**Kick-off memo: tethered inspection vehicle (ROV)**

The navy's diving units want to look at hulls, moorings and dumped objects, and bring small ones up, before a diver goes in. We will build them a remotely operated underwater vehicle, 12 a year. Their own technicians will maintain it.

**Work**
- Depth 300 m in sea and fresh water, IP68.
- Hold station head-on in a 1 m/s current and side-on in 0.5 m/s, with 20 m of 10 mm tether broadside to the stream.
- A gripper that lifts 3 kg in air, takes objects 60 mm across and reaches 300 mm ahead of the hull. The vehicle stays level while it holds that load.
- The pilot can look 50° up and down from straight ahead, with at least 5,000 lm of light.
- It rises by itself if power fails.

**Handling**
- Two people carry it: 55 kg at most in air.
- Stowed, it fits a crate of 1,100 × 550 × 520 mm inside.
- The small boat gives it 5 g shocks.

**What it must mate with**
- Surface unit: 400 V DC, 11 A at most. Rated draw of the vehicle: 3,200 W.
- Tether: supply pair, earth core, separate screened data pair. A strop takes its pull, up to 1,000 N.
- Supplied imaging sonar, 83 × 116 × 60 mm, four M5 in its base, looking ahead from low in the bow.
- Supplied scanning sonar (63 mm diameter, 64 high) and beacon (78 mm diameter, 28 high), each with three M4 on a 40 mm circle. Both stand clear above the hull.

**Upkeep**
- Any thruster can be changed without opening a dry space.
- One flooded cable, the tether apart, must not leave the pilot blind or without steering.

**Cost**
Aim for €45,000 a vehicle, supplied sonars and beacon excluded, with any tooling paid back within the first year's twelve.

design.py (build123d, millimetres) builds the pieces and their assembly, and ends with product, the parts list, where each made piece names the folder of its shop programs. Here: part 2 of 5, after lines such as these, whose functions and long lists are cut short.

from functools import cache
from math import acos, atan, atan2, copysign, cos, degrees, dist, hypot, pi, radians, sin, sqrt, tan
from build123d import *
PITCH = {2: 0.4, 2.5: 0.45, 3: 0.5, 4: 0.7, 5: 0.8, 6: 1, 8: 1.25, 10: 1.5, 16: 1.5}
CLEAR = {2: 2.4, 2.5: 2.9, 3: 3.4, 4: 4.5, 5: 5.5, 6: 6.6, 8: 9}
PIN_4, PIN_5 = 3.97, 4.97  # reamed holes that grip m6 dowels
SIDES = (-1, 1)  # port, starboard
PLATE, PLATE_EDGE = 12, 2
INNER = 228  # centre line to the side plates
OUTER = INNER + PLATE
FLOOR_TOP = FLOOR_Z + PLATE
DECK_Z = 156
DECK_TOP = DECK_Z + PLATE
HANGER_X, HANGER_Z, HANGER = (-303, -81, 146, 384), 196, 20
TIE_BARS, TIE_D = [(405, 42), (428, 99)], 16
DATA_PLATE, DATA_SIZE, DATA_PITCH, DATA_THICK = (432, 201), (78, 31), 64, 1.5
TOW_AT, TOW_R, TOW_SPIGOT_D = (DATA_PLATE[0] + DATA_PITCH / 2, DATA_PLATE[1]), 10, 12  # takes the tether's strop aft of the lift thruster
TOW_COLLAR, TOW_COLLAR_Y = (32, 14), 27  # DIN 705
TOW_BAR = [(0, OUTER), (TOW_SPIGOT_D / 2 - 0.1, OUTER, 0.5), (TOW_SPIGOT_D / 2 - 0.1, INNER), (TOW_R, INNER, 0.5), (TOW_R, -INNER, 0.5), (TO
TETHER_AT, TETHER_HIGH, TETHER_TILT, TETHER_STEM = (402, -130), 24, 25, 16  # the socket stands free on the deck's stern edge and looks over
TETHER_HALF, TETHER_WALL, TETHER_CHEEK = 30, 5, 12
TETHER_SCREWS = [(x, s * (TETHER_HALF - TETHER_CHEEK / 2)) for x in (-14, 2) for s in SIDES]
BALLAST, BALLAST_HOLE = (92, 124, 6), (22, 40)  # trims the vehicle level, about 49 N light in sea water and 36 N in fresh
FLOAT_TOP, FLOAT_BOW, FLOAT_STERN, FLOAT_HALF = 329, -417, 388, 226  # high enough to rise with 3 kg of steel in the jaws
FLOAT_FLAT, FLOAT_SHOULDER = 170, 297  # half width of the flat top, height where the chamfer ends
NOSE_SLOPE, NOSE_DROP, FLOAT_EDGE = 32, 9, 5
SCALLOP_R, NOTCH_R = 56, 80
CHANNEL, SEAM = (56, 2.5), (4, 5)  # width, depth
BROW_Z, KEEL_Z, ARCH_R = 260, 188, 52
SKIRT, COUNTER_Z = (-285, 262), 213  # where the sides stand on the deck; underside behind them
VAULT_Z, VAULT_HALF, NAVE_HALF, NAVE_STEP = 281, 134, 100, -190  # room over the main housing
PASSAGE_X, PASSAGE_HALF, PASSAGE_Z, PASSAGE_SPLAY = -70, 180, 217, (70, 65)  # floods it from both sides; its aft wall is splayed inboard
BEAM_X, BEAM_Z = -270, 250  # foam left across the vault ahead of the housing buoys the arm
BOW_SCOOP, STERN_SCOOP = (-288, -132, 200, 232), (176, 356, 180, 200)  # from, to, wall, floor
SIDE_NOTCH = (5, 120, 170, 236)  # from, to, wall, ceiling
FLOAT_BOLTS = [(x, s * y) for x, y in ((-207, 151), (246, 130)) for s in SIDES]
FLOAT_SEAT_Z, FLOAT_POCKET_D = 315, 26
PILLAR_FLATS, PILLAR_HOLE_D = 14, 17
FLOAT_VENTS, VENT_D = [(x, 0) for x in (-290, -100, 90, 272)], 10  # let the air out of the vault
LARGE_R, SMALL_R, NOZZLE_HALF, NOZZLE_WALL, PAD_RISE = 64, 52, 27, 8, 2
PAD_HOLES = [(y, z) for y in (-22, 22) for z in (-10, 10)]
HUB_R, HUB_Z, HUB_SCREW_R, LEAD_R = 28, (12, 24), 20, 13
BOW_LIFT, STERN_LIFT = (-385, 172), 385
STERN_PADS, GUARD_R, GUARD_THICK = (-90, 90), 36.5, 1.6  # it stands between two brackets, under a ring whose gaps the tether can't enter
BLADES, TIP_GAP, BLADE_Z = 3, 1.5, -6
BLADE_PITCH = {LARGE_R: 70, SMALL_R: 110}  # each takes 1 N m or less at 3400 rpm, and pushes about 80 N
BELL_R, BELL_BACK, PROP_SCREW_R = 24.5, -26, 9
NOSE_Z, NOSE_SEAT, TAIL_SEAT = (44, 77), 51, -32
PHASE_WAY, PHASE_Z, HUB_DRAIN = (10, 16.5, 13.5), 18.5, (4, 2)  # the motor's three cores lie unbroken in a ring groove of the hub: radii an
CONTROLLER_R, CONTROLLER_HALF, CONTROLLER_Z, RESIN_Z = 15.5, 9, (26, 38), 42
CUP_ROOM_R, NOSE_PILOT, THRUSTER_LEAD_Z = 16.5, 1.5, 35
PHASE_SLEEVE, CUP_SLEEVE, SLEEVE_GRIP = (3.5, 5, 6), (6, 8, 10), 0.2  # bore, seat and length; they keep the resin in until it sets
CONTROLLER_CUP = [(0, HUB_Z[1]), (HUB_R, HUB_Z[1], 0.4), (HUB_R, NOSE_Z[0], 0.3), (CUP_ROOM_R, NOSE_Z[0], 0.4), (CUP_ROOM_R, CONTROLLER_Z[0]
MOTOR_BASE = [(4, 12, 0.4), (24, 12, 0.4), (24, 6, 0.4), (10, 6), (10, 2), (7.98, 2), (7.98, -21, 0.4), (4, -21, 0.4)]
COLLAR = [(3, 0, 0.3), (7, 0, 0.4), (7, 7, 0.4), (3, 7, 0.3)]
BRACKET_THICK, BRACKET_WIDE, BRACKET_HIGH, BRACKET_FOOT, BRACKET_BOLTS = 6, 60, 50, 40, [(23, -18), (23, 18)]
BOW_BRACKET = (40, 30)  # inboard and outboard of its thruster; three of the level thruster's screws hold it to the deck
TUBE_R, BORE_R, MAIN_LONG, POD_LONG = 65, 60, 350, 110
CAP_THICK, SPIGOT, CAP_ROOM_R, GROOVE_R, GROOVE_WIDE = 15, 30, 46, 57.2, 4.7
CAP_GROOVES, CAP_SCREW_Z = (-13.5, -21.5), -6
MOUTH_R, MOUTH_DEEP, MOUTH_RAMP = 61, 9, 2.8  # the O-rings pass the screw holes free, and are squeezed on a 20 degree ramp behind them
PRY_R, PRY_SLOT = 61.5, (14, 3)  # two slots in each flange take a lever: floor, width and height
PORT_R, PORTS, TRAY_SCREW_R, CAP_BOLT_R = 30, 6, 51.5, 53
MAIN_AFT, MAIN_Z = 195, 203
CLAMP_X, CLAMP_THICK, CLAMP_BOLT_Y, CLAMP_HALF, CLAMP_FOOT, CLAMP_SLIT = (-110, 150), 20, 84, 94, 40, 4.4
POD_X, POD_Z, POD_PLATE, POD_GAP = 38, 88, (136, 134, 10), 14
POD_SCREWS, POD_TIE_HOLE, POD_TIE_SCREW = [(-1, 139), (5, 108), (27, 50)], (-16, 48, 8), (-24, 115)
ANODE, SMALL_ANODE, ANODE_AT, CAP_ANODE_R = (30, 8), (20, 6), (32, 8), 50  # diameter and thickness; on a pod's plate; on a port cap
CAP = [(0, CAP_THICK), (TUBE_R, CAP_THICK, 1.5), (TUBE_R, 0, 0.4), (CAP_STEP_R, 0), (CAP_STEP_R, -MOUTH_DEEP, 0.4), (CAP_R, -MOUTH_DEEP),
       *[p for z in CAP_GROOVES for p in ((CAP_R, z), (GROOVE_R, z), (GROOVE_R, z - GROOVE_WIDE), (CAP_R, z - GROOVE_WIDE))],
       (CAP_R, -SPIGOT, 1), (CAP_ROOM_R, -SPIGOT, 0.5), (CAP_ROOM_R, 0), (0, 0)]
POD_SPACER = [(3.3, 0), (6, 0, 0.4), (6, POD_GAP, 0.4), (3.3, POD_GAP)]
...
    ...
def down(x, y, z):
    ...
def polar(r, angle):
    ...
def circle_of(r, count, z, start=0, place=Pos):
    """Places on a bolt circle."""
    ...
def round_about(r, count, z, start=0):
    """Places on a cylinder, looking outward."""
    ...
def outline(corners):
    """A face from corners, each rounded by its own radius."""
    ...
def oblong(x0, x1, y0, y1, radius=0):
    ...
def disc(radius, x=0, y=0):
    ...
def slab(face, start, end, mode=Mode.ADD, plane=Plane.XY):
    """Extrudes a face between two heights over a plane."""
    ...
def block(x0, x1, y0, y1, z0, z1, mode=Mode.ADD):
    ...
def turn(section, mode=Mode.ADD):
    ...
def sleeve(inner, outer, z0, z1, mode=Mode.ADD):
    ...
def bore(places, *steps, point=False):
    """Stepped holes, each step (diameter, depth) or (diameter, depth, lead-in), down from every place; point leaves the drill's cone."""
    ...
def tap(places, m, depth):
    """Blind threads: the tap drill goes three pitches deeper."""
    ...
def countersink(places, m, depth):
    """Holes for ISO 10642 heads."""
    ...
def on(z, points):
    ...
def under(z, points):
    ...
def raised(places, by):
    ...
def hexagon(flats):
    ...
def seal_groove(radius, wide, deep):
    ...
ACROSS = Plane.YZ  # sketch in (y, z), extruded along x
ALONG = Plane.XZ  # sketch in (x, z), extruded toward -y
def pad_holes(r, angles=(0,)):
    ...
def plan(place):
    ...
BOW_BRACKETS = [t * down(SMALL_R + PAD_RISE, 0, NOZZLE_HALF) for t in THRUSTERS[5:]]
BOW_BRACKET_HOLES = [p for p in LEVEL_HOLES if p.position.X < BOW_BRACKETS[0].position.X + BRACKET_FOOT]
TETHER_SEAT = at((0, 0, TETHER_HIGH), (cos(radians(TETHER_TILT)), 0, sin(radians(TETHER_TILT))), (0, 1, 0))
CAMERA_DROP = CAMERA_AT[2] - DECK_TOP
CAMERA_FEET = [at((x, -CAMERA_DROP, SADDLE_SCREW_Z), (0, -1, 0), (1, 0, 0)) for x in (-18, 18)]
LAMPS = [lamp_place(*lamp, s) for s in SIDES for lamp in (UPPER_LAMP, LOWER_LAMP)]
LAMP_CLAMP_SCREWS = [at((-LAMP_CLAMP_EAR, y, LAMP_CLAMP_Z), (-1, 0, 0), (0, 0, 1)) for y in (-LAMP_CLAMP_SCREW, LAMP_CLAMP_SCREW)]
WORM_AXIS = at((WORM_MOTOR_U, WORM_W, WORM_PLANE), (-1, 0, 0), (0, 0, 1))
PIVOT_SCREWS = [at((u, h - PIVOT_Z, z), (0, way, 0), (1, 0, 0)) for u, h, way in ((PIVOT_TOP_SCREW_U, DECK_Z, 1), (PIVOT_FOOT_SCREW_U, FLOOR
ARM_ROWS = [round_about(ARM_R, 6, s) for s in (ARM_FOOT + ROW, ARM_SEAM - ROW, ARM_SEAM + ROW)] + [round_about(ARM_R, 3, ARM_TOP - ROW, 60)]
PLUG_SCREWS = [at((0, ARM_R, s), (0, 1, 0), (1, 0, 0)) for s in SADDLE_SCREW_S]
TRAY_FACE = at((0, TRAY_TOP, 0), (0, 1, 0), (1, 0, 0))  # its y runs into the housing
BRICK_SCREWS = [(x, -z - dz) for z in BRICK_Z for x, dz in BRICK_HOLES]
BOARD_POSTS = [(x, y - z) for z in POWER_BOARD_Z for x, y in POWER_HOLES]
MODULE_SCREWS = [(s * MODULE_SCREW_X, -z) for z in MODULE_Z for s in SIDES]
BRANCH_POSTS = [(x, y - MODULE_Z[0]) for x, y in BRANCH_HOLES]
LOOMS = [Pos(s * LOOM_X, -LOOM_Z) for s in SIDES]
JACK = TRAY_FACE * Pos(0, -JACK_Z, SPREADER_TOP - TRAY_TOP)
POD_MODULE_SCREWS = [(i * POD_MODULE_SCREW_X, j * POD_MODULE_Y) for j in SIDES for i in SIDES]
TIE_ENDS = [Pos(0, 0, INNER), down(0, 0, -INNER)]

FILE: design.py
@cache
def make_tie_bar():
    with BuildPart() as bar:
        Cylinder(TIE_D / 2, 2 * INNER)
        tap(TIE_ENDS, 6, 15)
    return bar.part


def make_data_plate():
    long, high, cut = DATA_SIZE[0] / 2, DATA_SIZE[1] / 2, 8
    quarter = [(long, high - cut, 2), (long - cut, high, 2)]
    half = [*quarter, *[(-x, y, r) for x, y, r in quarter[::-1]]]
    with BuildPart() as plate:
        slab(outline([*half, *[(-x, -y, r) for x, y, r in half]]), 0, DATA_THICK)
        bore(on(DATA_THICK, [(s * DATA_PITCH / 2, 0) for s in SIDES]), (CLEAR[4], DATA_THICK))
    return plate.part


def make_tow_bar():
    """Stands between the side plates on two spigots; the data plate hides the port one and screws to it."""
    with BuildPart() as bar:
        turn(TOW_BAR)
        tap([Pos(0, 0, OUTER)], 4, 10)
    return bar.part


def make_tether_block():
    """A leaning wall for the tether's socket, between two cheeks."""
    with BuildPart() as holder:
        slab(oblong(-TETHER_HALF, TETHER_HALF, -2 * TETHER_HIGH, 16, 6), -TETHER_WALL, 0, plane=Plane(TETHER_SEAT))
        block(-40, 40, -TETHER_HALF, TETHER_HALF, -2 * TETHER_HIGH, 0, Mode.SUBTRACT)
        for s in SIDES:
            slab(outline([(-22, 0), (9, 0), (-5, 30), (-22, 13, 6)]), s * (TETHER_HALF - TETHER_CHEEK), s * TETHER_HALF, plane=ALONG)
        bore([TETHER_SEAT], (16.5, TETHER_WALL))
        bore(under(0, TETHER_SCREWS), (5, 10))
    return holder.part


@cache
def make_ballast():
    """One pair of holes is clear and one tapped: a plate turned round is the nut for another."""
    (wide, long, thick), (x, y) = BALLAST, BALLAST_HOLE
    with BuildPart() as weight:
        slab(oblong(-wide / 2, wide / 2, -long / 2, long / 2, 5), 0, thick)
        bore(on(thick, [(-x, s * y) for s in SIDES]), (CLEAR[5], thick))
        bore(on(thick, [(x, s * y) for s in SIDES]), (5, thick))
    return weight.part


@cache
def float_skin():
    """The float's outside: chamfered top, sloping nose, scallops that feed the upright thrusters, and scoops for fingers behind the hand holds."""
    rim = BOW_LIFT[0] + SCALLOP_R
    half = [(FLOAT_BOW, BOW_LIFT[1] - SCALLOP_R, 14), (rim, BOW_LIFT[1] - SCALLOP_R, SCALLOP_R), (rim, FLOAT_HALF, 10), (FLOAT_STERN, FLOAT_HALF, 10), (FLOAT_STERN, NOTCH_R, 8), (STERN_LIFT - NOTCH_R, NOTCH_R, NOTCH_R - 6)]
    with BuildPart() as skin:
        slab(outline([*half, *[(x, -y, r) for x, y, r in half[::-1]]]), DECK_TOP, FLOAT_TOP)
        slope = (FLOAT_TOP - FLOAT_SHOULDER) / (FLOAT_HALF - FLOAT_FLAT)
        crown = [(FLOAT_HALF + 10, DECK_Z), (FLOAT_HALF + 10, FLOAT_SHOULDER - 10 * slope), (FLOAT_FLAT, FLOAT_TOP, 12)]
        slab(outline([*crown, *[(-c[0], *c[1:]) for c in crown[::-1]]]), FLOAT_BOW - 10, FLOAT_STERN + 10, Mode.INTERSECT, ACROSS)
        brow = [(FLOAT_BOW - NOSE_SLOPE, FLOAT_TOP - 2 * NOSE_DROP), (FLOAT_BOW + NOSE_SLOPE, FLOAT_TOP, 100), (0, FLOAT_TOP), (0, FLOAT_TOP + 10), (FLOAT_BOW - NOSE_SLOPE, FLOAT_TOP + 10)]
        slab(outline(brow), -OUTER, OUTER, Mode.SUBTRACT, ALONG)
        for start, end, wall, floor in (BOW_SCOOP, STERN_SCOOP):
            flare = (OUTER - wall) / 3
            for s in SIDES:
                slab(outline([(start - flare + 14, s * OUTER), (start + 14, s * wall, 14), (end - 14, s * wall, 14), (end + flare - 14, s * OUTER)]), floor, FLOAT_TOP + 1, Mode.SUBTRACT)
        upright = lambda face: abs(face.normal_at().Z) < 0.01
        walls = {e for f in skin.faces() if upright(f) for e in f.edges()}
        fillet([e for f in skin.faces() if f.normal_at().Z > 0.5 for e in f.edges() if e in walls and e.center().Z > BROW_Z], FLOAT_EDGE)
    return skin.part


def make_float():
    reach = OUTER + 20
    with BuildPart() as foam:
        add(float_skin())
        for s in SIDES:
            slab(oblong(*SIDE_NOTCH[:2], s * SIDE_NOTCH[2], s * reach, 11), DECK_Z, SIDE_NOTCH[3], Mode.SUBTRACT)
            slab(oblong(HANGER_X[1] - 16, HANGER_X[1] + 16, s * (INNER - HANGER - 6), s * reach, 11), DECK_Z, COUNTER_Z, Mode.SUBTRACT)
            keel = CAMERA_AT[1] - ARCH_R
            bay = [(FLOAT_BOW - 20, keel), (SKIRT[0] + 62, keel, 12), (SKIRT[0] + 62, 187, 12), (SKIRT[0], 187), (SKIRT[0], reach), (FLOAT_BOW - 20, reach)]
            slab(outline([(c[0], s * c[1], *c[2:]) for c in bay]), DECK_Z, BROW_Z, Mode.SUBTRACT)
            arch = [(s * CAMERA_AT[1] + side * ARCH_R, CAMERA_AT[2] + z, *r) for side, z, r in ((-1, -10, ()), (1, -10, ()), (1, ARCH_R, (ARCH_R - 1,)), (-1, ARCH_R, (ARCH_R - 1,)))]
            slab(outline(arch), FLOAT_BOW - 20, SKIRT[0], Mode.SUBTRACT, ACROSS)
        block(FLOAT_BOW - 20, SKIRT[0], -30, 30, DECK_Z, KEEL_Z, Mode.SUBTRACT)
        block(SKIRT[1], FLOAT_STERN + 20, -reach, reach, DECK_Z, COUNTER_Z, Mode.SUBTRACT)
        aft = HANGER_X[2] + 16
        passage = [(PASSAGE_X, PASSAGE_HALF, 12), (SIDE_NOTCH[0], PASSAGE_HALF), (SIDE_NOTCH[0], reach), (aft, reach), (aft, NAVE_HALF + PASSAGE_SPLAY[1]), (aft + PASSAGE_SPLAY[0], NAVE_HALF)]
        nave = [(SKIRT[0] - 20, VAULT_HALF, 12), (NAVE_STEP, VAULT_HALF, 12), (NAVE_STEP, NAVE_HALF), (STERN_LIFT - NOTCH_R - 18, NAVE_HALF, 12)]
        roofs = [[nave[0], (BEAM_X, VAULT_HALF, 12)], [(NAVE_STEP, NAVE_HALF, 12), nave[-1]]]
        for half, ceiling in ((passage, PASSAGE_Z), (nave, BEAM_Z), *[(roof, VAULT_Z) for roof in roofs]):
            slab(outline([*half, *[(c[0], -c[1], *c[2:]) for c in half[::-1]]]), DECK_Z, ceiling, Mode.SUBTRACT)
        for wide, deep in (CHANNEL, SEAM):
            block(FLOAT_BOW - 20, FLOAT_STERN, -wide / 2, wide / 2, FLOAT_TOP - deep, FLOAT_TOP + 1, Mode.SUBTRACT)
        bore(on(FLOAT_TOP, FLOAT_BOLTS), (FLOAT_POCKET_D, FLOAT_TOP - FLOAT_SEAT_Z), (PILLAR_HOLE_D, FLOAT_TOP - DECK_TOP))
        bore(on(FLOAT_TOP, FLOAT_VENTS), (VENT_D, FLOAT_TOP - VAULT_Z))
    return foam.part


@cache
def make_float_pillar():
    """Stays on the deck, so that the float comes off from above."""
    high = FLOAT_SEAT_Z - DECK_TOP
    with BuildPart() as pillar:
        slab(hexagon(PILLAR_FLATS), 0, high)
        tap([Pos(0, 0, high), down(0, 0, 0)], 8, 20)
    return pillar.part


# ---------------------------------------------------------------- thrusters

def nozzle(r, pads=(0,), guarded=False):
    """A foil-section ring with mounting pads, and four arms that carry the motor."""
    throat = r - NOZZLE_WALL
    with BuildPart() as duct:
        revolve(Plane.XZ * outline([(0, -NOZZLE_HALF), (r - 3, -NOZZLE_HALF, 1), (r, 10, 150), (r, NOZZLE_HALF, 1.8), (0, NOZZLE_HALF)]), Axis.Z)
        for angle in pads:
            slab(oblong(-28, 28, -16, 16, 6), r / 2, r + PAD_RISE, plane=ACROSS.rotated((0, 0, angle)))
        revolve(Plane.XZ * outline([(0, -NOZZLE_HALF - 1), (throat + 2.5, -NOZZLE_HALF - 1), (throat, -14, 60), (throat, 14, 25), (throat + 4.8, NOZZLE_HALF + 1), (0, NOZZLE_HALF + 1)]), Axis.Z, mode=Mode.SUBTRACT)
        sleeve(8.5, HUB_R, *HUB_Z)
        sleeve(*PHASE_WAY, HUB_Z[1], Mode.SUBTRACT)
        block(0, HUB_R, -HUB_DRAIN[0] / 2, HUB_DRAIN[0] / 2, HUB_Z[1] - HUB_DRAIN[1], HUB_Z[1], Mode.SUBTRACT)
        for k in range(4):
            slab(oblong(-2, 2, HUB_Z[0] + 0.5, HUB_Z[1] - 0.5, 1.8), HUB_R - 2, throat + 4, plane=ACROSS.rotated((0, 0, 45 + 90 * k)))
        if guarded:
            revolve(Plane.XZ * oblong(GUARD_R - GUARD_THICK / 2, GUARD_R + GUARD_THICK / 2, HUB_Z[0] + 4, HUB_Z[1], 0.7), Axis.Z)
        bore(circle_of(HUB_SCREW_R, 2, HUB_Z[1], 90), (CLEAR[3], 12))
        bore([Pos(LEAD_R, 0, HUB_Z[1])], (PHASE_SLEEVE[1], 12))
        bore(pad_holes(r, pads), (5, 10))
    return duct.part


@cache
def make_nozzle():
    return nozzle(LARGE_R)


@cache
def make_small_nozzle():
    return nozzle(SMALL_R)


def make_guarded_nozzle():
    return nozzle(SMALL_R, STERN_PADS, guarded=True)


def blade_section(chord, thick):
    """A lens with blunt edges: it pushes as well astern as ahead."""
    with BuildSketch(mode=Mode.PRIVATE) as lens:
        with BuildLine():
            for s in SIDES:
                ThreePointArc((-chord / 2, s * 0.5), (0, s * thick / 2), (chord / 2, s * 0.5))
                Line((s * chord / 2, -0.5), (s * chord / 2, 0.5))
        make_face()
    return lens.sketch


def propeller(r, hand):
    """Three blades of even pitch on a cup that slips over the rotor."""
    tip = r - NOZZLE_WALL - TIP_GAP
    with BuildPart() as blade:
        for radius, chord, thick in ((20, 24, 4), ((HUB_R + tip) / 2, 0.62 * r, 3), (tip + 1, 0.66 * r, 2)):
            with BuildSketch(ACROSS.offset(radius)):
                with Locations((0, BLADE_Z)):
                    add(blade_section(chord, thick), rotation=hand * degrees(atan(BLADE_PITCH[r] / 2 / pi / radius)))
        loft()
        Cylinder(tip, 4 * NOZZLE_HALF, mode=Mode.INTERSECT)
    with BuildPart() as screw:
        revolve(Plane.XZ * outline([(0, HUB_Z[0] - 2), (HUB_R, HUB_Z[0] - 2), (HUB_R, BELL_BACK - 14, 22), (4, -54, 8), (0, -54)]), Axis.Z)
        add([Rot(0, 0, 70 + k * 360 / BLADES) * blade.part for k in range(BLADES)])
        sleeve(0, BELL_R + 0.25, BELL_BACK, HUB_Z[0], Mode.SUBTRACT)
        bore(circle_of(PROP_SCREW_R, 2, -55, place=down), (6.4, 55 + TAIL_SEAT), (CLEAR[3], 56 + BELL_BACK))
    return screw.part


@cache
def make_right_propeller():
    return propeller(LARGE_R, 1)


@cache
def make_left_propeller():
    return propeller(LARGE_R, -1)


@cache
def make_small_right_propeller():
    return propeller(SMALL_R, 1)


def make_small_left_propeller():
    return propeller(SMALL_R, -1)


CUP_INLET = round_about(HUB_R, 1, THRUSTER_LEAD_Z)


@cache
def make_controller_cup():
    """Opens toward the nose: the motor's cores and the supply lead are soldered to the controller in it, then it is filled with resin."""
    with BuildPart() as cup:
        turn(CONTROLLER_CUP)
        bore([Pos(-LEAD_R, 0, CONTROLLER_Z[0])], (PHASE_SLEEVE[1], CONTROLLER_Z[0] - HUB_Z[1]))
        bore(CUP_INLET, (CUP_SLEEVE[1], HUB_R - LEAD_R))
        bore(circle_of(HUB_SCREW_R, 2, NOSE_Z[0], 90), (CLEAR[3], NOSE_Z[0] - HUB_Z[1]))
    return cup.part


@cache
def make_nose_cone():
    base, tip = NOSE_Z
    with BuildPart() as cone:
        revolve(Plane.XZ * outline([(0, base), (HUB_R, base), (HUB_R, base + 12, 24), (2.5, tip, 5), (0, tip)]), Axis.Z)
        turn([(0, base - NOSE_PILOT), (CUP_ROOM_R - 0.25, base - NOSE_PILOT, 0.4), (CUP_ROOM_R - 0.25, base), (0, base)])
        bore(circle_of(HUB_SCREW_R, 2, tip, 90), (6.4, tip - NOSE_SEAT), (CLEAR[3], tip - base))
    return cone.part


@cache
def make_motor_base():
    with BuildPart() as base:
        turn(MOTOR_BASE)
        bore(circle_of(HUB_SCREW_R, 2, HUB_Z[0], 90), (3, 6))
        bore([Pos(LEAD_R, 0, HUB_Z[0])], (PHASE_SLEEVE[1], 6))
    return base.part


COLLAR_SCREW = round_about(7, 1, 3.5)


@cache
def make_shaft_collar():
    with BuildPart() as collar:
        turn(COLLAR)
        bore(COLLAR_SCREW, (3, 5))
    return collar.part


def bracket(y0, y1, holes, m):
    """A length of angle with a thruster's pad on its back."""
    t = BRACKET_THICK
    with BuildPart() as angle:
        slab(outline([(0, 0), (BRACKET_FOOT, 0), (BRACKET_FOOT, t), (t, t), (t, BRACKET_HIGH), (0, BRACKET_HIGH)]), -y1, -y0, plane=ALONG)
        bore(on(t, holes), (CLEAR[m], t))
        bore([at((t, y, NOZZLE_HALF + z), (1, 0, 0)) for y, z in PAD_HOLES], (CLEAR[4], t))
    return angle.part


@cache
def make_thruster_bracket():
    return bracket(-BRACKET_WIDE / 2, BRACKET_WIDE / 2, BRACKET_BOLTS, 6)


@cache
def make_starboard_bow_bracket():
    return bracket(-BOW_BRACKET[0], BOW_BRACKET[1], [plan(BOW_BRACKETS[1].inverse() * p) for p in BOW_BRACKET_HOLES if p.position.Y > 0], 4)


def make_port_bow_bracket():
    twin = make_starboard_bow_bracket()
    with BuildPart() as angle:
        mirror(twin, Plane.XZ)
    return angle.part


# ---------------------------------------------------------------- pressure housings

def tube_section(long):
    end = [(BORE_R, -MOUTH_DEEP - MOUTH_RAMP), (MOUTH_R, -MOUTH_DEEP), (MOUTH_R, 0, 0.5), (TUBE_R, 0, 0.4)]
    return [*end, *[(r, -long - z, *rest) for r, z, *rest in end[::-1]]]


def tube_holes(long):
    return [*round_about(TUBE_R, 4, CAP_SCREW_Z, 45), *round_about(TUBE_R, 4, -long - CAP_SCREW_Z, 45)]


STUD_SEAT = round_about(TUBE_R, 1, STUD_Z, STUD_ANGLE)[0]


def pressure_tube(long, earthed=False):
    with BuildPart() as tube:
        turn(tube_section(long))
        bore(tube_holes(long), (CLEAR[4], 6))
        if earthed:
            countersink([STUD_SEAT], 4, 6)
    return tube.part


def make_main_tube():
    return pressure_tube(MAIN_LONG, earthed=True)


@cache
def make_pod_tube():
    return pressure_tube(POD_LONG)


CAP_SCREWS = round_about(MOUTH_R, 4, CAP_SCREW_Z, 45)
CAP_PORTS = circle_of(PORT_R, PORTS, CAP_THICK)

TRAY_SCREWS = circle_of(TRAY_SCREW_R, 4, -SPIGOT, place=down)
CAP_ANODE = Pos(0, CAP_ANODE_R, CAP_THICK)


def plain_cap():
    wide, high = PRY_SLOT
    turn(CAP)
    for s in SIDES:
        slab(oblong(s * PRY_R, s * (TUBE_R + 10), -wide / 2, wide / 2, 4.2), 0, high, Mode.SUBTRACT)
    tap(CAP_SCREWS, 4, 9.5)


@cache
def make_port_cap():
    with BuildPart() as cap:
        plain_cap()
        bore(CAP_PORTS, (10, CAP_THICK))
        bore([Pos(0, 0, CAP_THICK)], (16, CAP_THICK))
        tap(TRAY_SCREWS, 4, 9.5)
        tap([CAP_ANODE], 6, 9.5)
    return cap.part


@cache
def make_blank_cap():
    with BuildPart() as cap:
        plain_cap()
        tap(circle_of(CAP_BOLT_R, 6, CAP_THICK), 5, 9)
    return cap.part


@cache
def make_pod_plate():
    long, high, thick = POD_PLATE
    with BuildPart() as plate:
        slab(oblong(-long / 2, long / 2, -high / 2, high / 2, 6), 0, thick)
        bore(circle_of(CAP_BOLT_R, 6, thick), (CLEAR[5], thick))
        bore(on(thick, [ANODE_AT, *[(x - POD_X, z - POD_Z) for x, z in POD_SCREWS]]), (6, thick))
        for x, z, d in (POD_TIE_HOLE, (*POD_TIE_SCREW, 4)):
            bore([Pos(x - POD_X, z - POD_Z, thick)], (d, thick))
    return plate.part


@cache
def make_pod_spacer():
    with BuildPart() as spacer:
        turn(POD_SPACER)
    return spacer.part


@cache
def make_housing_clamp():
    """A slit ring about the housing's axis, y up; one of the bolts that hold it to the deck draws it shut."""
    foot, r = DECK_TOP - MAIN_Z, TUBE_R + 10
    with BuildPart() as clamp:
        with BuildSketch() as ring:
            Circle(r)
            add(oblong(-CLAMP_HALF, CLAMP_HALF, foot, foot + CLAMP_FOOT, 3))
            fillet(ring.vertices().filter_by(lambda v: abs(hypot(v.X, v.Y) - r) < 0.01 and abs(v.Y) > 1), 3.2)
            Circle(TUBE_R, mode=Mode.SUBTRACT)
            add(oblong(0, CLAMP_HALF, -10 - CLAMP_SLIT, -10), mode=Mode.SUBTRACT)
        extrude(amount=CLAMP_THICK)
        bore([at((s * CLAMP_BOLT_Y, foot + CLAMP_FOOT, CLAMP_THICK / 2), (0, 1, 0)) for s in SIDES], (CLEAR[6], CLAMP_FOOT))
    return clamp.part


def make_power_tray():
    """A shelf with an arched flange that screws to the aft cap; its slots let the spreader be set in a ring gauge."""
    t, low = TRAY_THICK, TRAY_TOP - TRAY_THICK
    with BuildPart() as tray:
        side = [(low, -SPIGOT, 2 * t), (TRAY_ARCH_R + 1, -SPIGOT), (TRAY_ARCH_R + 1, -SPIGOT - t), (TRAY_TOP, -SPIGOT - t, t), (TRAY_TOP, TRAY_END), (low, TRAY_END)]
        slab(outline(side), -TRAY_HALF, TRAY_HALF, plane=ACROSS)
        sleeve(TRAY_ARCH_R, 2 * TRAY_ARCH_R, TRAY_END, 0, Mode.SUBTRACT)
        slab(oblong(-34, 34, -3, 36, 12), -SPIGOT - t, -SPIGOT, Mode.SUBTRACT)
        with BuildSketch(Plane.XY.offset(-SPIGOT)):
            with Locations(*circle_of(TRAY_SCREW_R, 4, 0)[:3]):
                SlotOverall(TRAY_SLOT, CLEAR[4], rotation=90)
        extrude(amount=-t, mode=Mode.SUBTRACT)
        for points, d in ((BRICK_SCREWS, CLEAR[3]), (BOARD_POSTS + BRANCH_POSTS, 4.2), (MODULE_SCREWS, CLEAR[3]), ([plan(loom * Pos(*p)) for loom in LOOMS for p in LOOM_SCREWS], CLEAR[3])):
            bore([TRAY_FACE * p for p in on(0, points)], (d, t))
        for deep in WAY_DEEP:
            slab(oblong(WAY_X - 8, TRAY_HALF + 10, deep - 8, deep + 8, 4), -t, 0, Mode.SUBTRACT, Plane(TRAY_FACE))
    return tray.part


def make_heat_spreader():
    """Is pressed on the bore over a gap pad, and takes the converters' heat to the sea."""
    with BuildPart() as spreader:
        slab(disc(SPREADER_R), *SPREADER_Z)
        block(-SPREADER_HALF, SPREADER_HALF, -BORE_R, SPREADER_TOP, *SPREADER_Z, Mode.INTERSECT)
        tap([TRAY_FACE * p for p in on(SPREADER_TOP - TRAY_TOP, BRICK_SCREWS)], 3, 9)
        tap([JACK], 6, 15)
    return spreader.part


@cache
def make_power_board():
    with BuildPart() as board:
        slab(oblong(-POWER_BOARD[0] / 2, POWER_BOARD[0] / 2, -POWER_BOARD[1] / 2, POWER_BOARD[1] / 2), 0, BOARD_THICK)
        bore(on(BOARD_THICK, POWER_HOLES), (3.2, BOARD_THICK))
        bore(on(BOARD_THICK, OUTLET_PEGS), (PEG_D, BOARD_THICK))
    return board.part


def make_branch_board():
    with BuildPart() as board:
        slab(oblong(-BRANCH_BOARD[0] / 2, BRANCH_BOARD[0] / 2, -BRANCH_BOARD[1] / 2, BRANCH_BOARD[1] / 2), 0, BOARD_THICK)
        bore(on(BOARD_THICK, BRANCH_HOLES), (3.2, BOARD_THICK))
    return board.part


@cache
def make_pod_board():
    with BuildPart() as board:
        sleeve(POD_WAY_D / 2, POD_DISC_R, 0, BOARD_THICK)
        bore(circle_of(TRAY_SCREW_R, 4, BOARD_THICK), (4.3, BOARD_THICK))
    return board.part


@cache
def make_pod_tray():
    with BuildPart() as tray:
        sleeve(POD_WAY_D / 2, POD_DISC_R, 0, TRAY_THICK)
        bore(circle_of(TRAY_SCREW_R, 4, TRAY_THICK), (CLEAR[4], TRAY_THICK))
        bore(on(TRAY_THICK, POD_MODULE_SCREWS), (CLEAR[3], TRAY_THICK))
    return tray.part


# ---------------------------------------------------------------- cameras and lamps

FRAME_SCREWS = [(0, s * FRAME_SCREW_Y) for s in SIDES]
CAMERA_ANODE = down(0, CAMERA_ANODE_Y, -CAMERA_LONG)


@cache
def make_camera_body():
    with BuildPart() as body:
        turn(CAMERA_BODY)
        seal_groove(*DOME_SEAL)
        bore(circle_of(CAMERA_BOLT_R, 6, 0, 30), (3, 10))
        bore([down(0, 0, -CAMERA_LONG)], (10, CAMERA_LONG - CAMERA_DEEP))
        tap(on(-CAMERA_DEEP, FRAME_SCREWS), 3, 7)
        tap([CAMERA_ANODE], 4, 5.5)
    return body.part


@cache
def make_camera_bezel():
    with BuildPart() as bezel:
        turn(CAMERA_BEZEL)
        bore(circle_of(CAMERA_BOLT_R, 6, 9, 30), (CLEAR[3], 9))
    return bezel.part


def on_tilt_axis(x, way=1):
    return at((x, 0, TILT_Z), (way, 0, 0), (0, 0, 1))


@cache
def make_camera_frame():
    """A foot, a cheek for the idler pin and the encoder, and a shelf for the servo."""
    with BuildPart() as frame:
        sleeve(8, CAMERA_LIP[0] - 0.5, -CAMERA_DEEP, 4 - CAMERA_DEEP)
        slab(oblong(-9, 9, 1 - CAMERA_DEEP, TILT_Z + 5.5, 3), *CHEEK_X, plane=ACROSS)
        slab(disc(4.5, 0, TILT_Z), CHEEK_X[1], -CRADLE_HALF - 0.3, plane=ACROSS)
        block(SERVO_X, SERVO_X + 16, -8.5, -4, -CAMERA_DEEP, TILT_Z - 12)
        block(SERVO_X + 2, SERVO_X + 5, -4, 6, 1 - CAMERA_DEEP, TILT_Z - 32)
        bore(on(4 - CAMERA_DEEP, FRAME_SCREWS), (CLEAR[3], 4))
        bore([on_tilt_axis(CHEEK_X[0], -1)], (TILT_PIN[0] + 0.3, TILT_PIN[1]))
        bore([at((CHEEK_X[0], 0, z), (-1, 0, 0)) for z in ENCODER_SCREWS] + [at((x, -4, z), (0, 1, 0)) for x, z in SERVO_SCREWS], (1.7, 6))
    return frame.part


@cache
def make_camera_cradle():
    """A shelf for the camera on two cheeks, drawn about the tilt axis."""
    half, inside, floor = CRADLE_HALF, CRADLE_HALF - CRADLE_WALL, CRADLE_TOP - 2
    with BuildPart() as cradle:
        slab(oblong(-4, 4, -4, floor + 1.9, 1.5), -half, half, plane=ACROSS)
        block(-inside, inside, -4, 4, -4, floor, Mode.SUBTRACT)
        slab(oblong(-half, half, -half - 1, half + 1, 1.5), floor, CRADLE_TOP)
        slab(hexagon(3.5), inside, half, Mode.SUBTRACT, ACROSS)  # takes the servo's spline
        bore([at((-half, 0, 0), (-1, 0, 0))], (TILT_PIN[0] + 0.1, CRADLE_WALL))
        bore(on(CRADLE_TOP, CRADLE_SCREWS), (CLEAR[2], 2))
        bore([Pos(0, 0, CRADLE_TOP)], (4, 2))
    return cradle.part


@cache
def make_camera_saddle():
    """The band passes through the tunnel under its bridge."""
    with BuildPart() as saddle:
        slab(oblong(-25, 25, -CAMERA_DROP, -20), SADDLE_SCREW_Z - 7, BAND_Z + 15)
        slab(disc(CAMERA_R), -CAMERA_LONG, 0, Mode.SUBTRACT)
        sleeve(CAMERA_R + 3, CAMERA_R + 30, BAND_Z - BAND_WIDE / 2 - 1, BAND_Z + BAND_WIDE / 2 + 1, Mode.SUBTRACT)
        bore(CAMERA_FEET, (5, 10))
    return saddle.part


@cache
def make_lamp_body():
    with BuildPart() as body:
        turn(LAMP_BODY)
        seal_groove(*LAMP_SEAL)
        tap(circle_of(LAMP_BOLT_R, 6, 0), 2, 6)
        bore([down(0, 0, -LAMP_LONG)], (10, LAMP_LONG - LAMP_DEEP))
    return body.part


@cache
def make_lamp_bezel():
    with BuildPart() as bezel:
        turn(LAMP_BEZEL)
        bore(circle_of(LAMP_BOLT_R, 6, 7), (CLEAR[2], 7))
    return bezel.part


LAMP_FOOT = INNER - LAMP_MOUNT - LAMP_Y


@cache
def make_lamp_collar():
    """Slit on one side: the screw there draws it shut, and sets the lamp's reach."""
    z0, z1, ear = LAMP_CLAMP_Z - LAMP_CLAMP_WIDE / 2, LAMP_CLAMP_Z + LAMP_CLAMP_WIDE / 2, LAMP_CLAMP_SCREW + 5
    with BuildPart() as collar:
        slab(oblong(-LAMP_CLAMP_EAR, LAMP_FOOT, -ear, ear, 1.5), z0, z1)
        slab(disc(LAMP_R + 3), z0, z1)
        slab(disc(LAMP_R), z0, z1, Mode.SUBTRACT)
        block(-0.75, 0.75, 0, ear, z0, z1, Mode.SUBTRACT)
        bore(raised(LAMP_CLAMP_SCREWS, 6), (8, 6), (CLEAR[4], 40))
    return collar.part


def lamp_mount(corners, screws, lamp):
    with BuildPart() as mount:
        slab(outline(corners), 0, LAMP_MOUNT)
        bore(on(LAMP_MOUNT, screws), (5, LAMP_MOUNT))
        bore(on(LAMP_MOUNT, [((lamp * p).position.X, (lamp * p).position.Z) for p in LAMP_CLAMP_SCREWS]), (4, LAMP_MOUNT))
    return mount.part


@cache
def make_upper_lamp_mount():
    return lamp_mount(UPPER_MOUNT, UPPER_SCREWS, LAMPS[0])


@cache
def make_lower_lamp_mount():
    return lamp_mount(LOWER_MOUNT, LOWER_SCREWS, LAMPS[1])


# ---------------------------------------------------------------- arm

CAN_SCREWS = [WORM_AXIS * down(x, y, CAN_FACE) for x, y in CAN_BOLTS]
WORM_BORE = WORM_AXIS * down(0, 0, CAN_FACE)
WORM_STEPS = [(38, 11.5, 0.8), (2 * ARM_BORE, CARTRIDGE_LONG - CAN_FACE, 0.5), (21, WORM_Z[1] + 1.2 - CAN_FACE), (10, WORM_Z[1] + 9 - CAN_FACE)]
GEAR_STEPS = [(2 * GEAR_BORE_R, -SHOULDER_Z, 0.8), (TAIL_BEARING[1], -TAIL_BEARING_Z, 0.4), (30, 1 - SHAFT_END)]
CARRIER_BOLTS = [polar(FLANGE_BOLT_R, a) for a in range(45, 360, 90)]
FLANGE_BOLTS = [polar(FLANGE_BOLT_R, side + k * FLANGE_BOLT_STEP) for side in (0, 180) for k in (-1, 0, 1)]
CARRIER_SCREWS = [Rot(0, 0, -LEAN) * Pos(*p) for p in CARRIER_BOLTS]  # a key reaches them through the shaft's flange
STOP_PINS = [(0, s * STOP_R) for s in SIDES]
TEST_SEAT = at((TEST_PORT[0], PIVOT_NOSE[1] - PIVOT_NOSE[2], TEST_PORT[1]), (0, -1, 0), (1, 0, 0))


def make_pitch_housing():
    """Worm and wheel are packed with gear grease; the plug under the nose serves the vacuum test."""
    cx, cy, r = PIVOT_NOSE
    top, foot = DECK_Z - PIVOT_Z, FLOOR_TOP - PIVOT_Z
    with BuildPart() as housing:
        with BuildSketch(Plane.XY.offset(-PIVOT_WIDE)):
            with BuildLine():
                nose = CenterArc((cx, cy), r, 110, 160)
                FilletPolyline(nose @ 1, (PIVOT_FOOT, cy - r), (PIVOT_FOOT, foot), radius=12)
                Polyline((PIVOT_FOOT, foot), (PIVOT_BACK, foot), (PIVOT_BACK, top), (PIVOT_TOP_SCREW_U - 14, top), nose @ 0)
            make_face()
        extrude(amount=PIVOT_WIDE, dir=(0, 0, 1))
        sleeve(0, *PIVOT_BOSS, -PIVOT_WIDE)
        bore([Pos()], *GEAR_STEPS)
        bore([WORM_BORE], *WORM_STEPS)
        tap(CARRIER_SCREWS, 4, 8)
        tap(CAN_SCREWS, 4, 7.5)
        tap(PIVOT_SCREWS, 5, 9.5)
        tap(circle_of(ENCODER_SCREW_R, 2, PIVOT_BOSS[1], 90, down), 3, 7)
        tap([down(*PIVOT_ANODE, -PIVOT_WIDE)], 6, 9.5)
        bore([TEST_SEAT], (5, 10), (5 - PITCH[5], TEST_DEEP))
    return housing.part


def make_seal_carrier():
    with BuildPart() as carrier:
        turn(SEAL_CARRIER)
        bore(raised(CARRIER_SCREWS, CARRIER_TOP), (CARRIER_HEAD_D, CARRIER_TOP - CARRIER_SEAT), (CLEAR[4], CARRIER_TOP))
        with BuildSketch(Plane.XY.offset(CARRIER_TOP)):  # the ends of these grooves are the arm's hard stops
            for pin in (-90, 90):
                SlotArc(Edge.make_circle(STOP_R, start_angle=SWING[0] + pin - LEAN, end_angle=SWING[1] + pin - LEAN), STOP_GROOVE[0])
        extrude(amount=-STOP_GROOVE[1], mode=Mode.SUBTRACT)
    return carrier.part


def make_backing_ring():
    """Rests on a step of the carrier and bears the outer seal's heel."""
    with BuildPart() as ring:
        turn(BACKING_RING)
    return ring.part


def make_pitch_shaft():
    """One piece with the arm's flange."""
    top, thick = FLANGE_Z[1], FLANGE_Z[1] - FLANGE_Z[0]
    with BuildPart() as shaft:
        turn(PIVOT_SHAFT)
        bore(on(top, FLANGE_BOLTS), (5, thick))
        bore(on(top, CARRIER_BOLTS), (CARRIER_HEAD_D, thick))
        bore(on(top, STOP_PINS), (PIN_5, thick))
        bore([down(0, 0, SHAFT_END)], (MAGNET[0] + 0.1, MAGNET[1]))
    return shaft.part


def d_section(clearance=0):
    return disc(3 + clearance) & oblong(-4, MOTOR_FLAT + clearance, -4, 4)


def motor_socket():
    """A D-shaped socket for the gear motor's shaft, with chip room under it."""
    bore([down(0, 0, 4)], (5, PILOT_DEEP), point=True)
    slab(d_section(SOCKET_PLAY), 4, 4 + SOCKET_DEEP, Mode.SUBTRACT)


WORM_ROOT = WORM_R - 1.25 * GEAR_MODULE
WORM_GROOVE = WORM_LEAD / 2 - 2.5 * GEAR_MODULE * FLANK  # width at the root
WORM_PHASE = WORM_MOTOR_U - WORM_LEAD * (LEAN * TEETH / 360 - 0.25)  # z where the groove crosses +x: it meets a tooth of the wheel


def make_worm():
    rise = 2.25 * GEAR_MODULE + 0.2
    flare = WORM_GROOVE / 2 + rise * FLANK
    section = Plane.XZ * outline([(WORM_ROOT, -WORM_GROOVE / 2), (WORM_ROOT + rise, -flare), (WORM_ROOT + rise, flare), (WORM_ROOT, WORM_GROOVE / 2)])
    one_turn = Solid.sweep(section.face(), Wire([Edge.make_helix(WORM_LEAD, WORM_LEAD, WORM_R)]), is_frenet=True)
    with BuildPart() as worm:
        turn(WORM_BLANK)
        for k in range(-3, 4):
            add(Pos(0, 0, WORM_PHASE + k * WORM_LEAD) * one_turn, mode=Mode.SUBTRACT)
        motor_socket()
    return worm.part


def make_lead_screw():
    with BuildPart() as screw:
        turn(LEAD_SCREW)
        motor_socket()
    return screw.part


@cache
def make_motor_plate():
    with BuildPart() as plate:
        turn(MOTOR_PLATE)
        countersink(circle_of(MOTOR_BOLT_R, 4, MOTOR_PLATE_THICK, 45), 3, MOTOR_PLATE_THICK)
        bore(circle_of(CARTRIDGE_BOLT_R, 4, MOTOR_PLATE_THICK), (2.5, MOTOR_PLATE_THICK))
    return plate.part


@cache
def make_bearing_carrier():
    with BuildPart() as carrier:
        turn(BEARING_CARRIER)
        bore(circle_of(CARTRIDGE_BOLT_R, 4, CARTRIDGE_LONG), (4.8, CARTRIDGE_HEAD_DEEP), (CLEAR[2.5], CARTRIDGE_LONG - SPACER_Z))
    return carrier.part


@cache
def make_bearing_spacer():
    """Goes over the tightened nut and holds the bearings' outer rings."""
    with BuildPart() as spacer:
        turn(BEARING_SPACER)
        bore(circle_of(CARTRIDGE_BOLT_R, 4, SPACER_Z), (CLEAR[2.5], SPACER_Z - MOTOR_PLATE_THICK))
    return spacer.part


def make_motor_can():
    """Has room behind the motor for the lead's plug and service coil."""
    with BuildPart() as can:
        turn(MOTOR_CAN)
        bore(on(CAN_FACE, CAN_BOLTS), (CLEAR[4], 6))
        bore([down(0, 0, CAN_END)], (10, CAN_FLOOR))
    return can.part


def make_arm_saddle():
    seat = FLANGE_Z[1]
    with BuildPart() as saddle:
        with BuildSketch(Plane.XY.offset(seat)) as flange:
            Circle(FLANGE_R)
            add(oblong(-15, 15, 0, 38, 4))
            fillet(flange.vertices().filter_by(lambda v: 20 < v.Y < 32 and abs(abs(v.X) - 15) < 0.01)[:2], 4)
        extrude(amount=SADDLE_Z1 - seat)
        slab(oblong(-15, 15, -8, 38, 4), SADDLE_Z1, CRADLE_Z1)
        slab(disc(ARM_R, 0, PIVOT_Y), -40, 40, Mode.SUBTRACT, ALONG)
        bore(on(SADDLE_Z1, FLANGE_BOLTS), (CLEAR[5], SADDLE_Z1 - seat))
        bore([down(0, 0, seat)], (FLANGE_PILOT[0], FLANGE_PILOT[1] + 0.5))
        countersink(under(seat, [(0, s) for s in SADDLE_SCREW_S]), 5, 10)
    return saddle.part


def make_lower_tube():
    with BuildPart() as tube:
        turn(LOWER_TUBE)
        bore(ARM_ROWS[0] + ARM_ROWS[1], (CLEAR[3], 5))
        bore(PLUG_SCREWS, (CLEAR[5], 5))
    return tube.part


def make_upper_tube():
    with BuildPart() as tube:
        turn(UPPER_TUBE)
        bore(ARM_ROWS[2] + ARM_ROWS[3], (CLEAR[3], 5))
        bore(circle_of(CARTRIDGE_BOLT_R, 4, WEB[1]), (CLEAR[2.5], WEB[1] - WEB[0]))
    return tube.part


def inside_tube(places):
    return [p * Pos(0, 0, ARM_MOUTH_R - ARM_R) for p in places]


def make_foot_plug():
    with BuildPart() as plug:
        turn(FOOT_PLUG)
        bore([down(0, 0, FOOT_FACE)], (10, 11), (10 - ELBOW_PITCH, 11 + 3 * ELBOW_PITCH), point=True)
        tap(inside_tube(ARM_ROWS[0]), 3, 5.6)
        tap(inside_tube(PLUG_SCREWS), 5, 9.9)
    return plug.part


def make_tube_coupling():
    with BuildPart() as coupling:
        turn(COUPLING)
        tap(inside_tube(ARM_ROWS[1] + ARM_ROWS[2]), 3, 5.6)
    return coupling.part


JAW_PINS = [at((-HEAD[0] / 2, s * JAW_Y, JAW_S), (-1, 0, 0), (0, 0, 1)) for s in SIDES]
PIN_WAY = at((-HEAD[0] / 2, 0, ROD_PIN_S), (-1, 0, 0))
HEAD_ANODE = at((HEAD[0] / 2, 0, HEAD_ANODE_S), (1, 0, 0))
HEAD_SIDES = round_about(HEAD[1] / 2, 2, HEAD_SCREW_S, 90)

def make_gripper_head():
    gap = JAW_THICK / 2 + 0.2
    with BuildPart() as head:
        turn(HEAD_BLANK)
        for s in ROD_SEALS:
            sleeve(0, ROD_GROOVE_R, s, s + ARM_GROOVE, Mode.SUBTRACT)
        slab(oblong(-40, 40, -40, 40) - oblong(-HEAD[0] / 2, HEAD[0] / 2, -HEAD[1] / 2, HEAD[1] / 2, 2), *HEAD_S, Mode.SUBTRACT)
        block(-gap, gap, -40, 40, FORK_S, HEAD_S[1], Mode.SUBTRACT)
        slab(oblong(-GUIDE[0] / 2, GUIDE[0] / 2, -GUIDE[1] / 2, GUIDE[1] / 2, 3.2), HEAD_FOOT, GUIDE[2], Mode.SUBTRACT)
        bore(JAW_PINS, (5, HEAD[0]))
        bore([PIN_WAY], (5, HEAD[0] / 2), (5 - PITCH[5], HEAD[0]))  # the rod's pin is pressed in through here
        bore([HEAD_ANODE], (4, HEAD[0] / 2))
        tap(HEAD_SIDES, 3, 7)
        tap(inside_tube(ARM_ROWS[3]), 3, 5.6)
    return head.part


ROD_PIN = at((TONGUE / 2, 0, ROD_PIN_S), (1, 0, 0))


def make_push_rod():
    with BuildPart() as rod:
        turn(PUSH_ROD)
        for s in SIDES:
            block(s * NUT_FLATS / 2, s * 10, -10, 10, *NUT_S, Mode.SUBTRACT)
            block(s * TONGUE / 2, s * 10, -10, 10, TONGUE_S, ROD_PIN_S + 2 * ROD_R, Mode.SUBTRACT)
        bore([down(0, 0, NUT_S[0])], (8, NUT_DEEP), (8 - SCREW_LEAD, NUT_DEEP + 3))
        bore([ROD_PIN], (PIN_4, TONGUE))
    return rod.part


def jaw(prongs):
    """Drawn about its pin, x outward. The single prong passes between the other jaw's two."""
    half = JAW_THICK / 2
    with BuildPart() as finger:
        slab(outline(JAW_OUTLINE), -half, half)
        slab(oblong(-20, 19, -JAW_SLOT / 2, JAW_SLOT / 2, 3.2), -20, JAW_SLOT_X, Mode.SUBTRACT, ACROSS)
        if prongs == 1:
            for low, high in ((-half, -PRONG / 2), (PRONG / 2, half)):
                block(0, 30, PRONG_S, 120, low, high, Mode.SUBTRACT)
        else:
            slab(outline([(PRONG_S + 2, -4.3, 4.2), (120, -6.5), (120, 6.5), (PRONG_S + 2, 4.3, 4.2)]), 0, 30, Mode.SUBTRACT, ACROSS)
        for x, y, d in [(0, 0, JAW_EYE), (*JAW_LINK, PIN_4), *JAW_HOLES]:
            bore([Pos(x, y, half)], (d, JAW_THICK))
    return finger.part


def make_single_jaw():
    return jaw(1)


def make_double_jaw():
    return jaw(2)


@cache
def make_jaw_link():
    with BuildPart() as link:
        with BuildSketch():
            with Locations((LINK_LONG / 2, 0)):
                SlotCenterToCenter(LINK_LONG, LINK_WIDE)
        extrude(amount=LINK_THICK)
        bore(on(LINK_THICK, [(0, 0), (LINK_LONG, 0)]), (LINK_EYE, LINK_THICK))
    return link.part


# ---------------------------------------------------------------- acoustic heads

POST_HOLES = [at((0, POST / 2, z - POST_Z[1]), (0, 1, 0)) for z in POST_SCREW_Z]
BEACON_LUG_TOPS = [Pos(0, -BEACON_Y, BEACON_SEAT) * Pos(*polar(BEACON_LUG_R, a)) for a in BEACON_LUGS]


def post(rise):
    with BuildPart() as bar:
        block(-POST / 2, POST / 2, -POST / 2, POST / 2, POST_Z[0] - POST_Z[1], rise)
        bore(POST_HOLES, (5, POST))
        tap([Pos(0, 0, rise)], 5, 15)
    return bar.part


def make_beacon_post():
    return post(0)


def make_sonar_post():
    return post(SONAR_POST_RISE)


def head_screws(inboard):
    return [Pos(0, -inboard) * p for p in circle_of(HEAD_SCREW_R, 3, 0, 30, down)]


def post_socket(top, wall):
    """Sits over the post's square top, and is drawn down on it by one screw."""
    half, room = POST / 2 + wall, POST / 2 + 0.25
    slab(oblong(-half, half, -half, half, 1.5), -4, top)
    block(-room, room, -room, room, -4, top - BEACON_SEAT, Mode.SUBTRACT)
    countersink([Pos(0, 0, top)], 5, BEACON_SEAT)


def make_beacon_bracket():
    with BuildPart() as bracket:
        slab(disc(BEACON[0] + 1, 0, -BEACON_Y), 0, BEACON_SEAT)
        for lug in BEACON_LUG_TOPS:
            slab(disc(5, *plan(lug)), -2, BEACON_SEAT)
        bore(BEACON_LUG_TOPS, (1.7, 7.5))
        post_socket(BEACON_SEAT, 2)
        bore(head_screws(BEACON_Y), (CLEAR[4], BEACON_SEAT))
        bore([down(0, -BEACON_Y, 0)], (22, BEACON_SEAT))
    return bracket.part


def make_sonar_bracket():
    """A raised seat for the sonar, with an arm that fends the tether off its lead."""
    with BuildPart() as bracket:
        slab(disc(SONAR[0] - 1, 0, -SONAR_Y), BEACON_SEAT, SONAR_SEAT)
        slab(oblong(-POST / 2 - 2, POST / 2 + 2, -SONAR_Y + 5, 0), 0, SONAR_SEAT)
        post_socket(SONAR_SEAT, 3)
        guard = Plane((0, -SONAR_Y, 0), x_dir=(1, 1, 0), z_dir=(1, -1, 0))
        slab(oblong(-5, 5, SONAR_SEAT - 9, SONAR_SEAT, 1.5), SONAR[0] - 4, 42, plane=guard)
        slab(oblong(-4, 4, SONAR_SEAT - 2, SONAR_SEAT + 17, 1.5), SONAR[0] + 3, 90, plane=guard)
        bore([p * Pos(0, 0, -BEACON_SEAT) for p in head_screws(SONAR_Y)], (8, SONAR_SEAT - 2 * BEACON_SEAT), (CLEAR[4], SONAR_SEAT))
    return bracket.part


def make_imager_block():
    with BuildPart() as seat:
        slab(oblong(24, 72, -46, 46, 8), -PLATE, 0)
        bore(on(0, IMAGER_SCREWS), (CLEAR[5], PLATE))
    return seat.part


# ---------------------------------------------------------------- bought parts

BUTTON = {3: (5.7, 1.65, 2), 4: (7.6, 2.2, 2.5), 5: (9.5, 2.75, 3), 6: (10.5, 3.3, 4), 8: (14, 4.4, 5)}  # head, height, key
CAP_HEAD = {2: (3.8, 1.5), 2.5: (4.5, 2), 3: (5.5, 2.5), 4: (7, 3), 5: (8.5, 4), 6: (10, 5), 8: (13, 6)}  # head, key
LOCK_NUT = {4: (7, 3.2, 5), 6: (10, 5.2, 7)}  # flats, hexagon's height, height
RACE_R = {(20, 37): 12.7, (15, 35): 10.7, (10, 22): 6.9}  # where inner and outer ring meet


@cache
def make_button_screw(m, long):
    head, high, key = BUTTON[m]
    with BuildPart() as screw:
        turn([(0, -long), (m / 2, -long, 0.1 * m), (m / 2, 0), (head / 2, 0), (head / 2, 0.15 * high), (0.42 * head, 0.55 * high), (0.62 * key, high), (0, high)])
        slab(hexagon(key), 0.3 * high, high, Mode.SUBTRACT)
    return screw.part


@cache
def make_cap_screw(m, long):
    head, key = CAP_HEAD[m]
    with BuildPart() as screw:
        turn([(0, -long), (m / 2, -long, 0.1 * m), (m / 2, 0), (head / 2, 0), (head / 2, m, 0.1 * m), (0, m)])
        slab(hexagon(key), 0.45 * m, m, Mode.SUBTRACT)
    return screw.part


@cache
def make_countersunk_screw(m, long):
    with BuildPart() as screw:
        turn([(0, -long), (m / 2, -long, 0.1 * m), (m / 2, -0.62 * m), (1.12 * m, 0), (0, 0)])
        slab(hexagon(BUTTON[m][2]), -0.44 * m, 0, Mode.SUBTRACT)
    return screw.part


@cache
def make_tapping_screw():
    with BuildPart() as screw:
        turn([(0, -6.5), (0.2, -6.5), (1.1, -4.7), (1.1, 0), (2.1, 0), (2.1, 1.8, 0.7), (0, 1.8)])
    return screw.part


@cache
def make_shoulder_screw():
    with BuildPart() as screw:
        turn([(0, -HEAD[0] - 7), (2, -HEAD[0] - 7, 0.4), (2, -HEAD[0]), (2.49, -HEAD[0]), (2.49, 0), (5, 0), (5, 2.5, 0.5), (0, 2.5)])
        slab(hexagon(3), 0.5, 2.5, Mode.SUBTRACT)
    return screw.part


@cache
def make_lock_nut(m):
    flats, body, high = LOCK_NUT[m]
    with BuildPart() as nut:
        slab(hexagon(flats), 0, body)
        turn([(0, body), (0.47 * flats, body), (0.4 * flats, high), (0, high)])
        bore([Pos(0, 0, high)], (m, high))
    return nut.part


@cache
def make_thin_nut(m, flats, high):
    with BuildPart() as nut:
        slab(hexagon(flats), 0, high)
        bore([Pos(0, 0, high)], (m, high))
    return nut.part


@cache
def make_slotted_nut():
    """Its small face bears on the bearing's inner ring only."""
    outside, face, high = DRIVE_NUT
    with BuildPart() as nut:
        turn([(5, 0), (outside / 2, 0, 0.3), (outside / 2, high - 1.3), (face / 2, high), (5, high)])
        for k in range(4):
            slab(oblong(-1.5, 1.5, 0, high), outside / 2 - 2, outside, Mode.SUBTRACT, ACROSS.rotated((0, 0, 90 * k)))
    return nut.part


def make_circlip():
    with BuildPart() as clip:
        slab(disc(CIRCLIP_R + 1.8, 0, 0.4), 0, 1)
        slab(oblong(-5, 5, -11, -4) & disc(CIRCLIP_R + 3.5), 0, 1)
        slab(disc(CIRCLIP_R) + oblong(-1.6, 1.6, -11, 0), 0, 1, Mode.SUBTRACT)
        bore(on(1, [(s * 3.3, -8.4) for s in SIDES]), (1.7, 1))
    return clip.part


def wheel_flank(r, z, side):
    """The angle up to which the worm's thread sweeps a wheel's gap, at a radius and a distance from its middle plane."""
    reach = acos(min((WORM_W - sqrt((WORM_R + 1.25 * GEAR_MODULE) ** 2 - z ** 2)) / r, 1))
    angles = []
    for turned in (reach * k / 20 for k in range(-20, 21)):
        below = WORM_W - r * cos(turned)
        half = WORM_LEAD / 4 + BACKLASH / 2 + (WORM_R - hypot(below, z)) * FLANK
        angles.append(side * turned + (side * (WORM_LEAD * atan2(z, below) / 2 / pi - r * sin(turned)) + half) / WHEEL_R)
    return side * degrees(max(angles))


def make_worm_wheel():
    """A throated wheel: its teeth wrap the worm and touch it along a line."""
    half = (WHEEL_Z[1] - WHEEL_Z[0]) / 2 + 0.2
    with BuildPart() as gap:
        for z in (half * k / 2 for k in range(-2, 3)):
            root = WORM_W - sqrt((WORM_R + 1.25 * GEAR_MODULE) ** 2 - z ** 2)
            with BuildSketch(Plane.XY.offset(WORM_PLANE + z)):
                with BuildLine():
                    flanks = [Spline(*[polar(r, wheel_flank(r, z, s)) for k in range(6) for r in [root + (WHEEL_RIM_R + 0.2 - root) * (k / 5) ** 1.5]]) for s in SIDES]
                    for end in (0, 1):
                        Line(flanks[0] @ end, flanks[1] @ end)
                make_face()
        loft()
    with BuildPart() as wheel:
        turn(WHEEL_BLANK)
        with Locations((0, 0, WORM_PLANE)):
            Torus(WORM_W, WORM_R - GEAR_MODULE, mode=Mode.SUBTRACT)
        add([Rot(0, 0, (k + 0.5) * 360 / TEETH) * gap.part for k in range(TEETH)], mode=Mode.SUBTRACT)
    return wheel.part


def make_tolerance_ring():
    with BuildPart() as ring:
        sleeve(SHAFT_R - 0.03, SLIP_R + 0.02, *SLIP_Z)
        bore(circle_of(SHAFT_R - 0.4, 20, SLIP_Z[1]), (2, SLIP_Z[1] - SLIP_Z[0]))
    return ring.part


@cache
def make_ring(inner, outer, z0, z1):
    """Washers, inserts, pins, magnets and windows, by their diameters."""
    with BuildPart() as ring:
        sleeve(inner / 2, outer / 2, z0, z1)
    return ring.part


@cache
def make_o_ring(inside, cord):
    with BuildPart() as ring:
        Torus((inside + cord) / 2, cord / 2)
    return ring.part


def make_inner_ring(d, outside, wide):
    return make_ring(d, 2 * RACE_R[d, outside], 0, wide)


def make_outer_ring(d, outside, wide):
    return make_ring(2 * RACE_R[d, outside] + 0.1, outside, 0, wide)


@cache
def make_lip_seal(d, outside, wide, flare=0):
    """The lips open to +z; flare: how far they stand into rod and bore when free."""
    with BuildPart() as seal:
        turn([(d / 2, 0), (outside / 2, 0), (outside / 2 + flare, wide), (outside / 2 - 1, wide), (outside / 2 - 1.2, 1.6), (d / 2 + 1.2, 1.6), (d / 2 + 1, wide), (d / 2 - flare, wide)])
    return seal.part


@cache
def make_flanged_bush(d, outside, flange, long):
    with BuildPart() as bush:
        turn([(d / 2 + 0.02, 1 - long), (outside / 2, 1 - long, 0.4), (outside / 2, 0), (flange / 2, 0), (flange / 2, 1), (d / 2 + 0.02, 1, 0.5)])
    return bush.part


@cache
def make_barrel_nut():
    with BuildPart() as barrel:
        sleeve(0, 5, -PLATE, 0)
        bore([at((5, 0, -PLATE / 2), (1, 0, 0))], (6, 10))
        block(-5, 5, -0.75, 0.75, -1.5, 0, Mode.SUBTRACT)
    return barrel.part


@cache
def make_standoff():
    with BuildPart() as post:
        slab(hexagon(7), 0, STANDOFF)
        sleeve(0, 2, -8, 0)
        bore([Pos(0, 0, STANDOFF)], (4, 9))
    return post.part


SET_COLLAR_SCREW = round_about(TOW_COLLAR[0] / 2, 1, 0)


@cache
def make_set_collar():
    with BuildPart() as collar:
        sleeve(TOW_R + 0.02, TOW_COLLAR[0] / 2, -TOW_COLLAR[1] / 2, TOW_COLLAR[1] / 2)
        bore(SET_COLLAR_SCREW, (6, 8))
    return collar.part


def make_ring_terminal():
    """Lies on z = 0, its barrel toward +x."""
    with BuildPart() as lug:
        slab(disc(4), 0, LUG_THICK)
        block(0, 8, -2, 2, 0, LUG_THICK)
        slab(disc(2.1, 0, 2.2), 7, LUG_LONG, plane=ACROSS)
        bore([Pos(0, 0, LUG_THICK)], (4.3, LUG_THICK))
    return lug.part


@cache
def make_socket(m=10, stem=10):
    """Bulkhead connector with its own face seal and a keyed barrel."""
    with BuildPart() as socket:
        slab(hexagon(m + 7), 0, 6)
        turn([(2.5, -stem), (m / 2, -stem, 0.8), (m / 2, 3), (m / 2 + 2, 3), (m / 2 + 2, 16, 0.6), (0, 16), (0, 2), (2.5, 2)])
        slab(disc(m / 2 - 1) & oblong(-m, m / 2 - 2, -m, m), 9, 16, Mode.SUBTRACT)
    return socket.part


@cache
def make_plug(m=10):
    """Moulded plug with its locking sleeve."""
    r = m / 2
    with BuildPart() as plug:
        turn([(r + 2, 8), (r + 4.5, 8, 0.6), (r + 4.5, 26, 1.5), (r + 1, 26), (r - 0.5, PLUG_END), (0, PLUG_END), (0, 16), (r + 2, 16)])
    return plug.part


ELBOW_SIDE = at((0, 2, 13), (0, 1, 0), (1, 0, 0))


def make_elbow_socket():
    """Is screwed home, turned back by less than a turn until it points to port, and locked by its nut; the O-ring seals on the plain neck."""
    (neck, low, high), shoulder = ELBOW_NECK, ELBOW_NUT[1] + ELBOW_PITCH
    with BuildPart() as elbow:
        slab(oblong(-8.5, 8.5, -8.5, 8.5, 1.5), shoulder, 22)
        turn([(2.5, -10), (5, -10, 0.8), (5, low), (neck / 2, low), (neck / 2, high), (5, high), (5, shoulder), (2.5, shoulder)])
        slab(disc(7), 6, 16, plane=Plane(ELBOW_SIDE))
    return elbow.part


def make_elbow_nut():
    """Its back-up washer closes the O-ring's recess."""
    flats, high = ELBOW_NUT
    with BuildPart() as nut:
        slab(hexagon(flats), 1, high)
        bore([Pos(0, 0, high)], (10, high))
        sleeve(ELBOW_NECK[0] / 2 + 0.02, flats / 2, 0, 1)
    return nut.part


def inner_nose(grow=0):
    """One side is flat as a key."""
    r = INNER_NOSE[0] / 2 + grow
    return disc(r) & oblong(-2 * r, r - 0.6, -2 * r, 2 * r)


@cache
def make_inner_plug():
    d, long = INNER_PLUG
    with BuildPart() as plug:
        turn([(0, 0), (d / 2, 0), (d / 2, long, 0.6), (0, long)])
        slab(inner_nose(0.01), -INNER_NOSE[1], 0)
    return plug.part
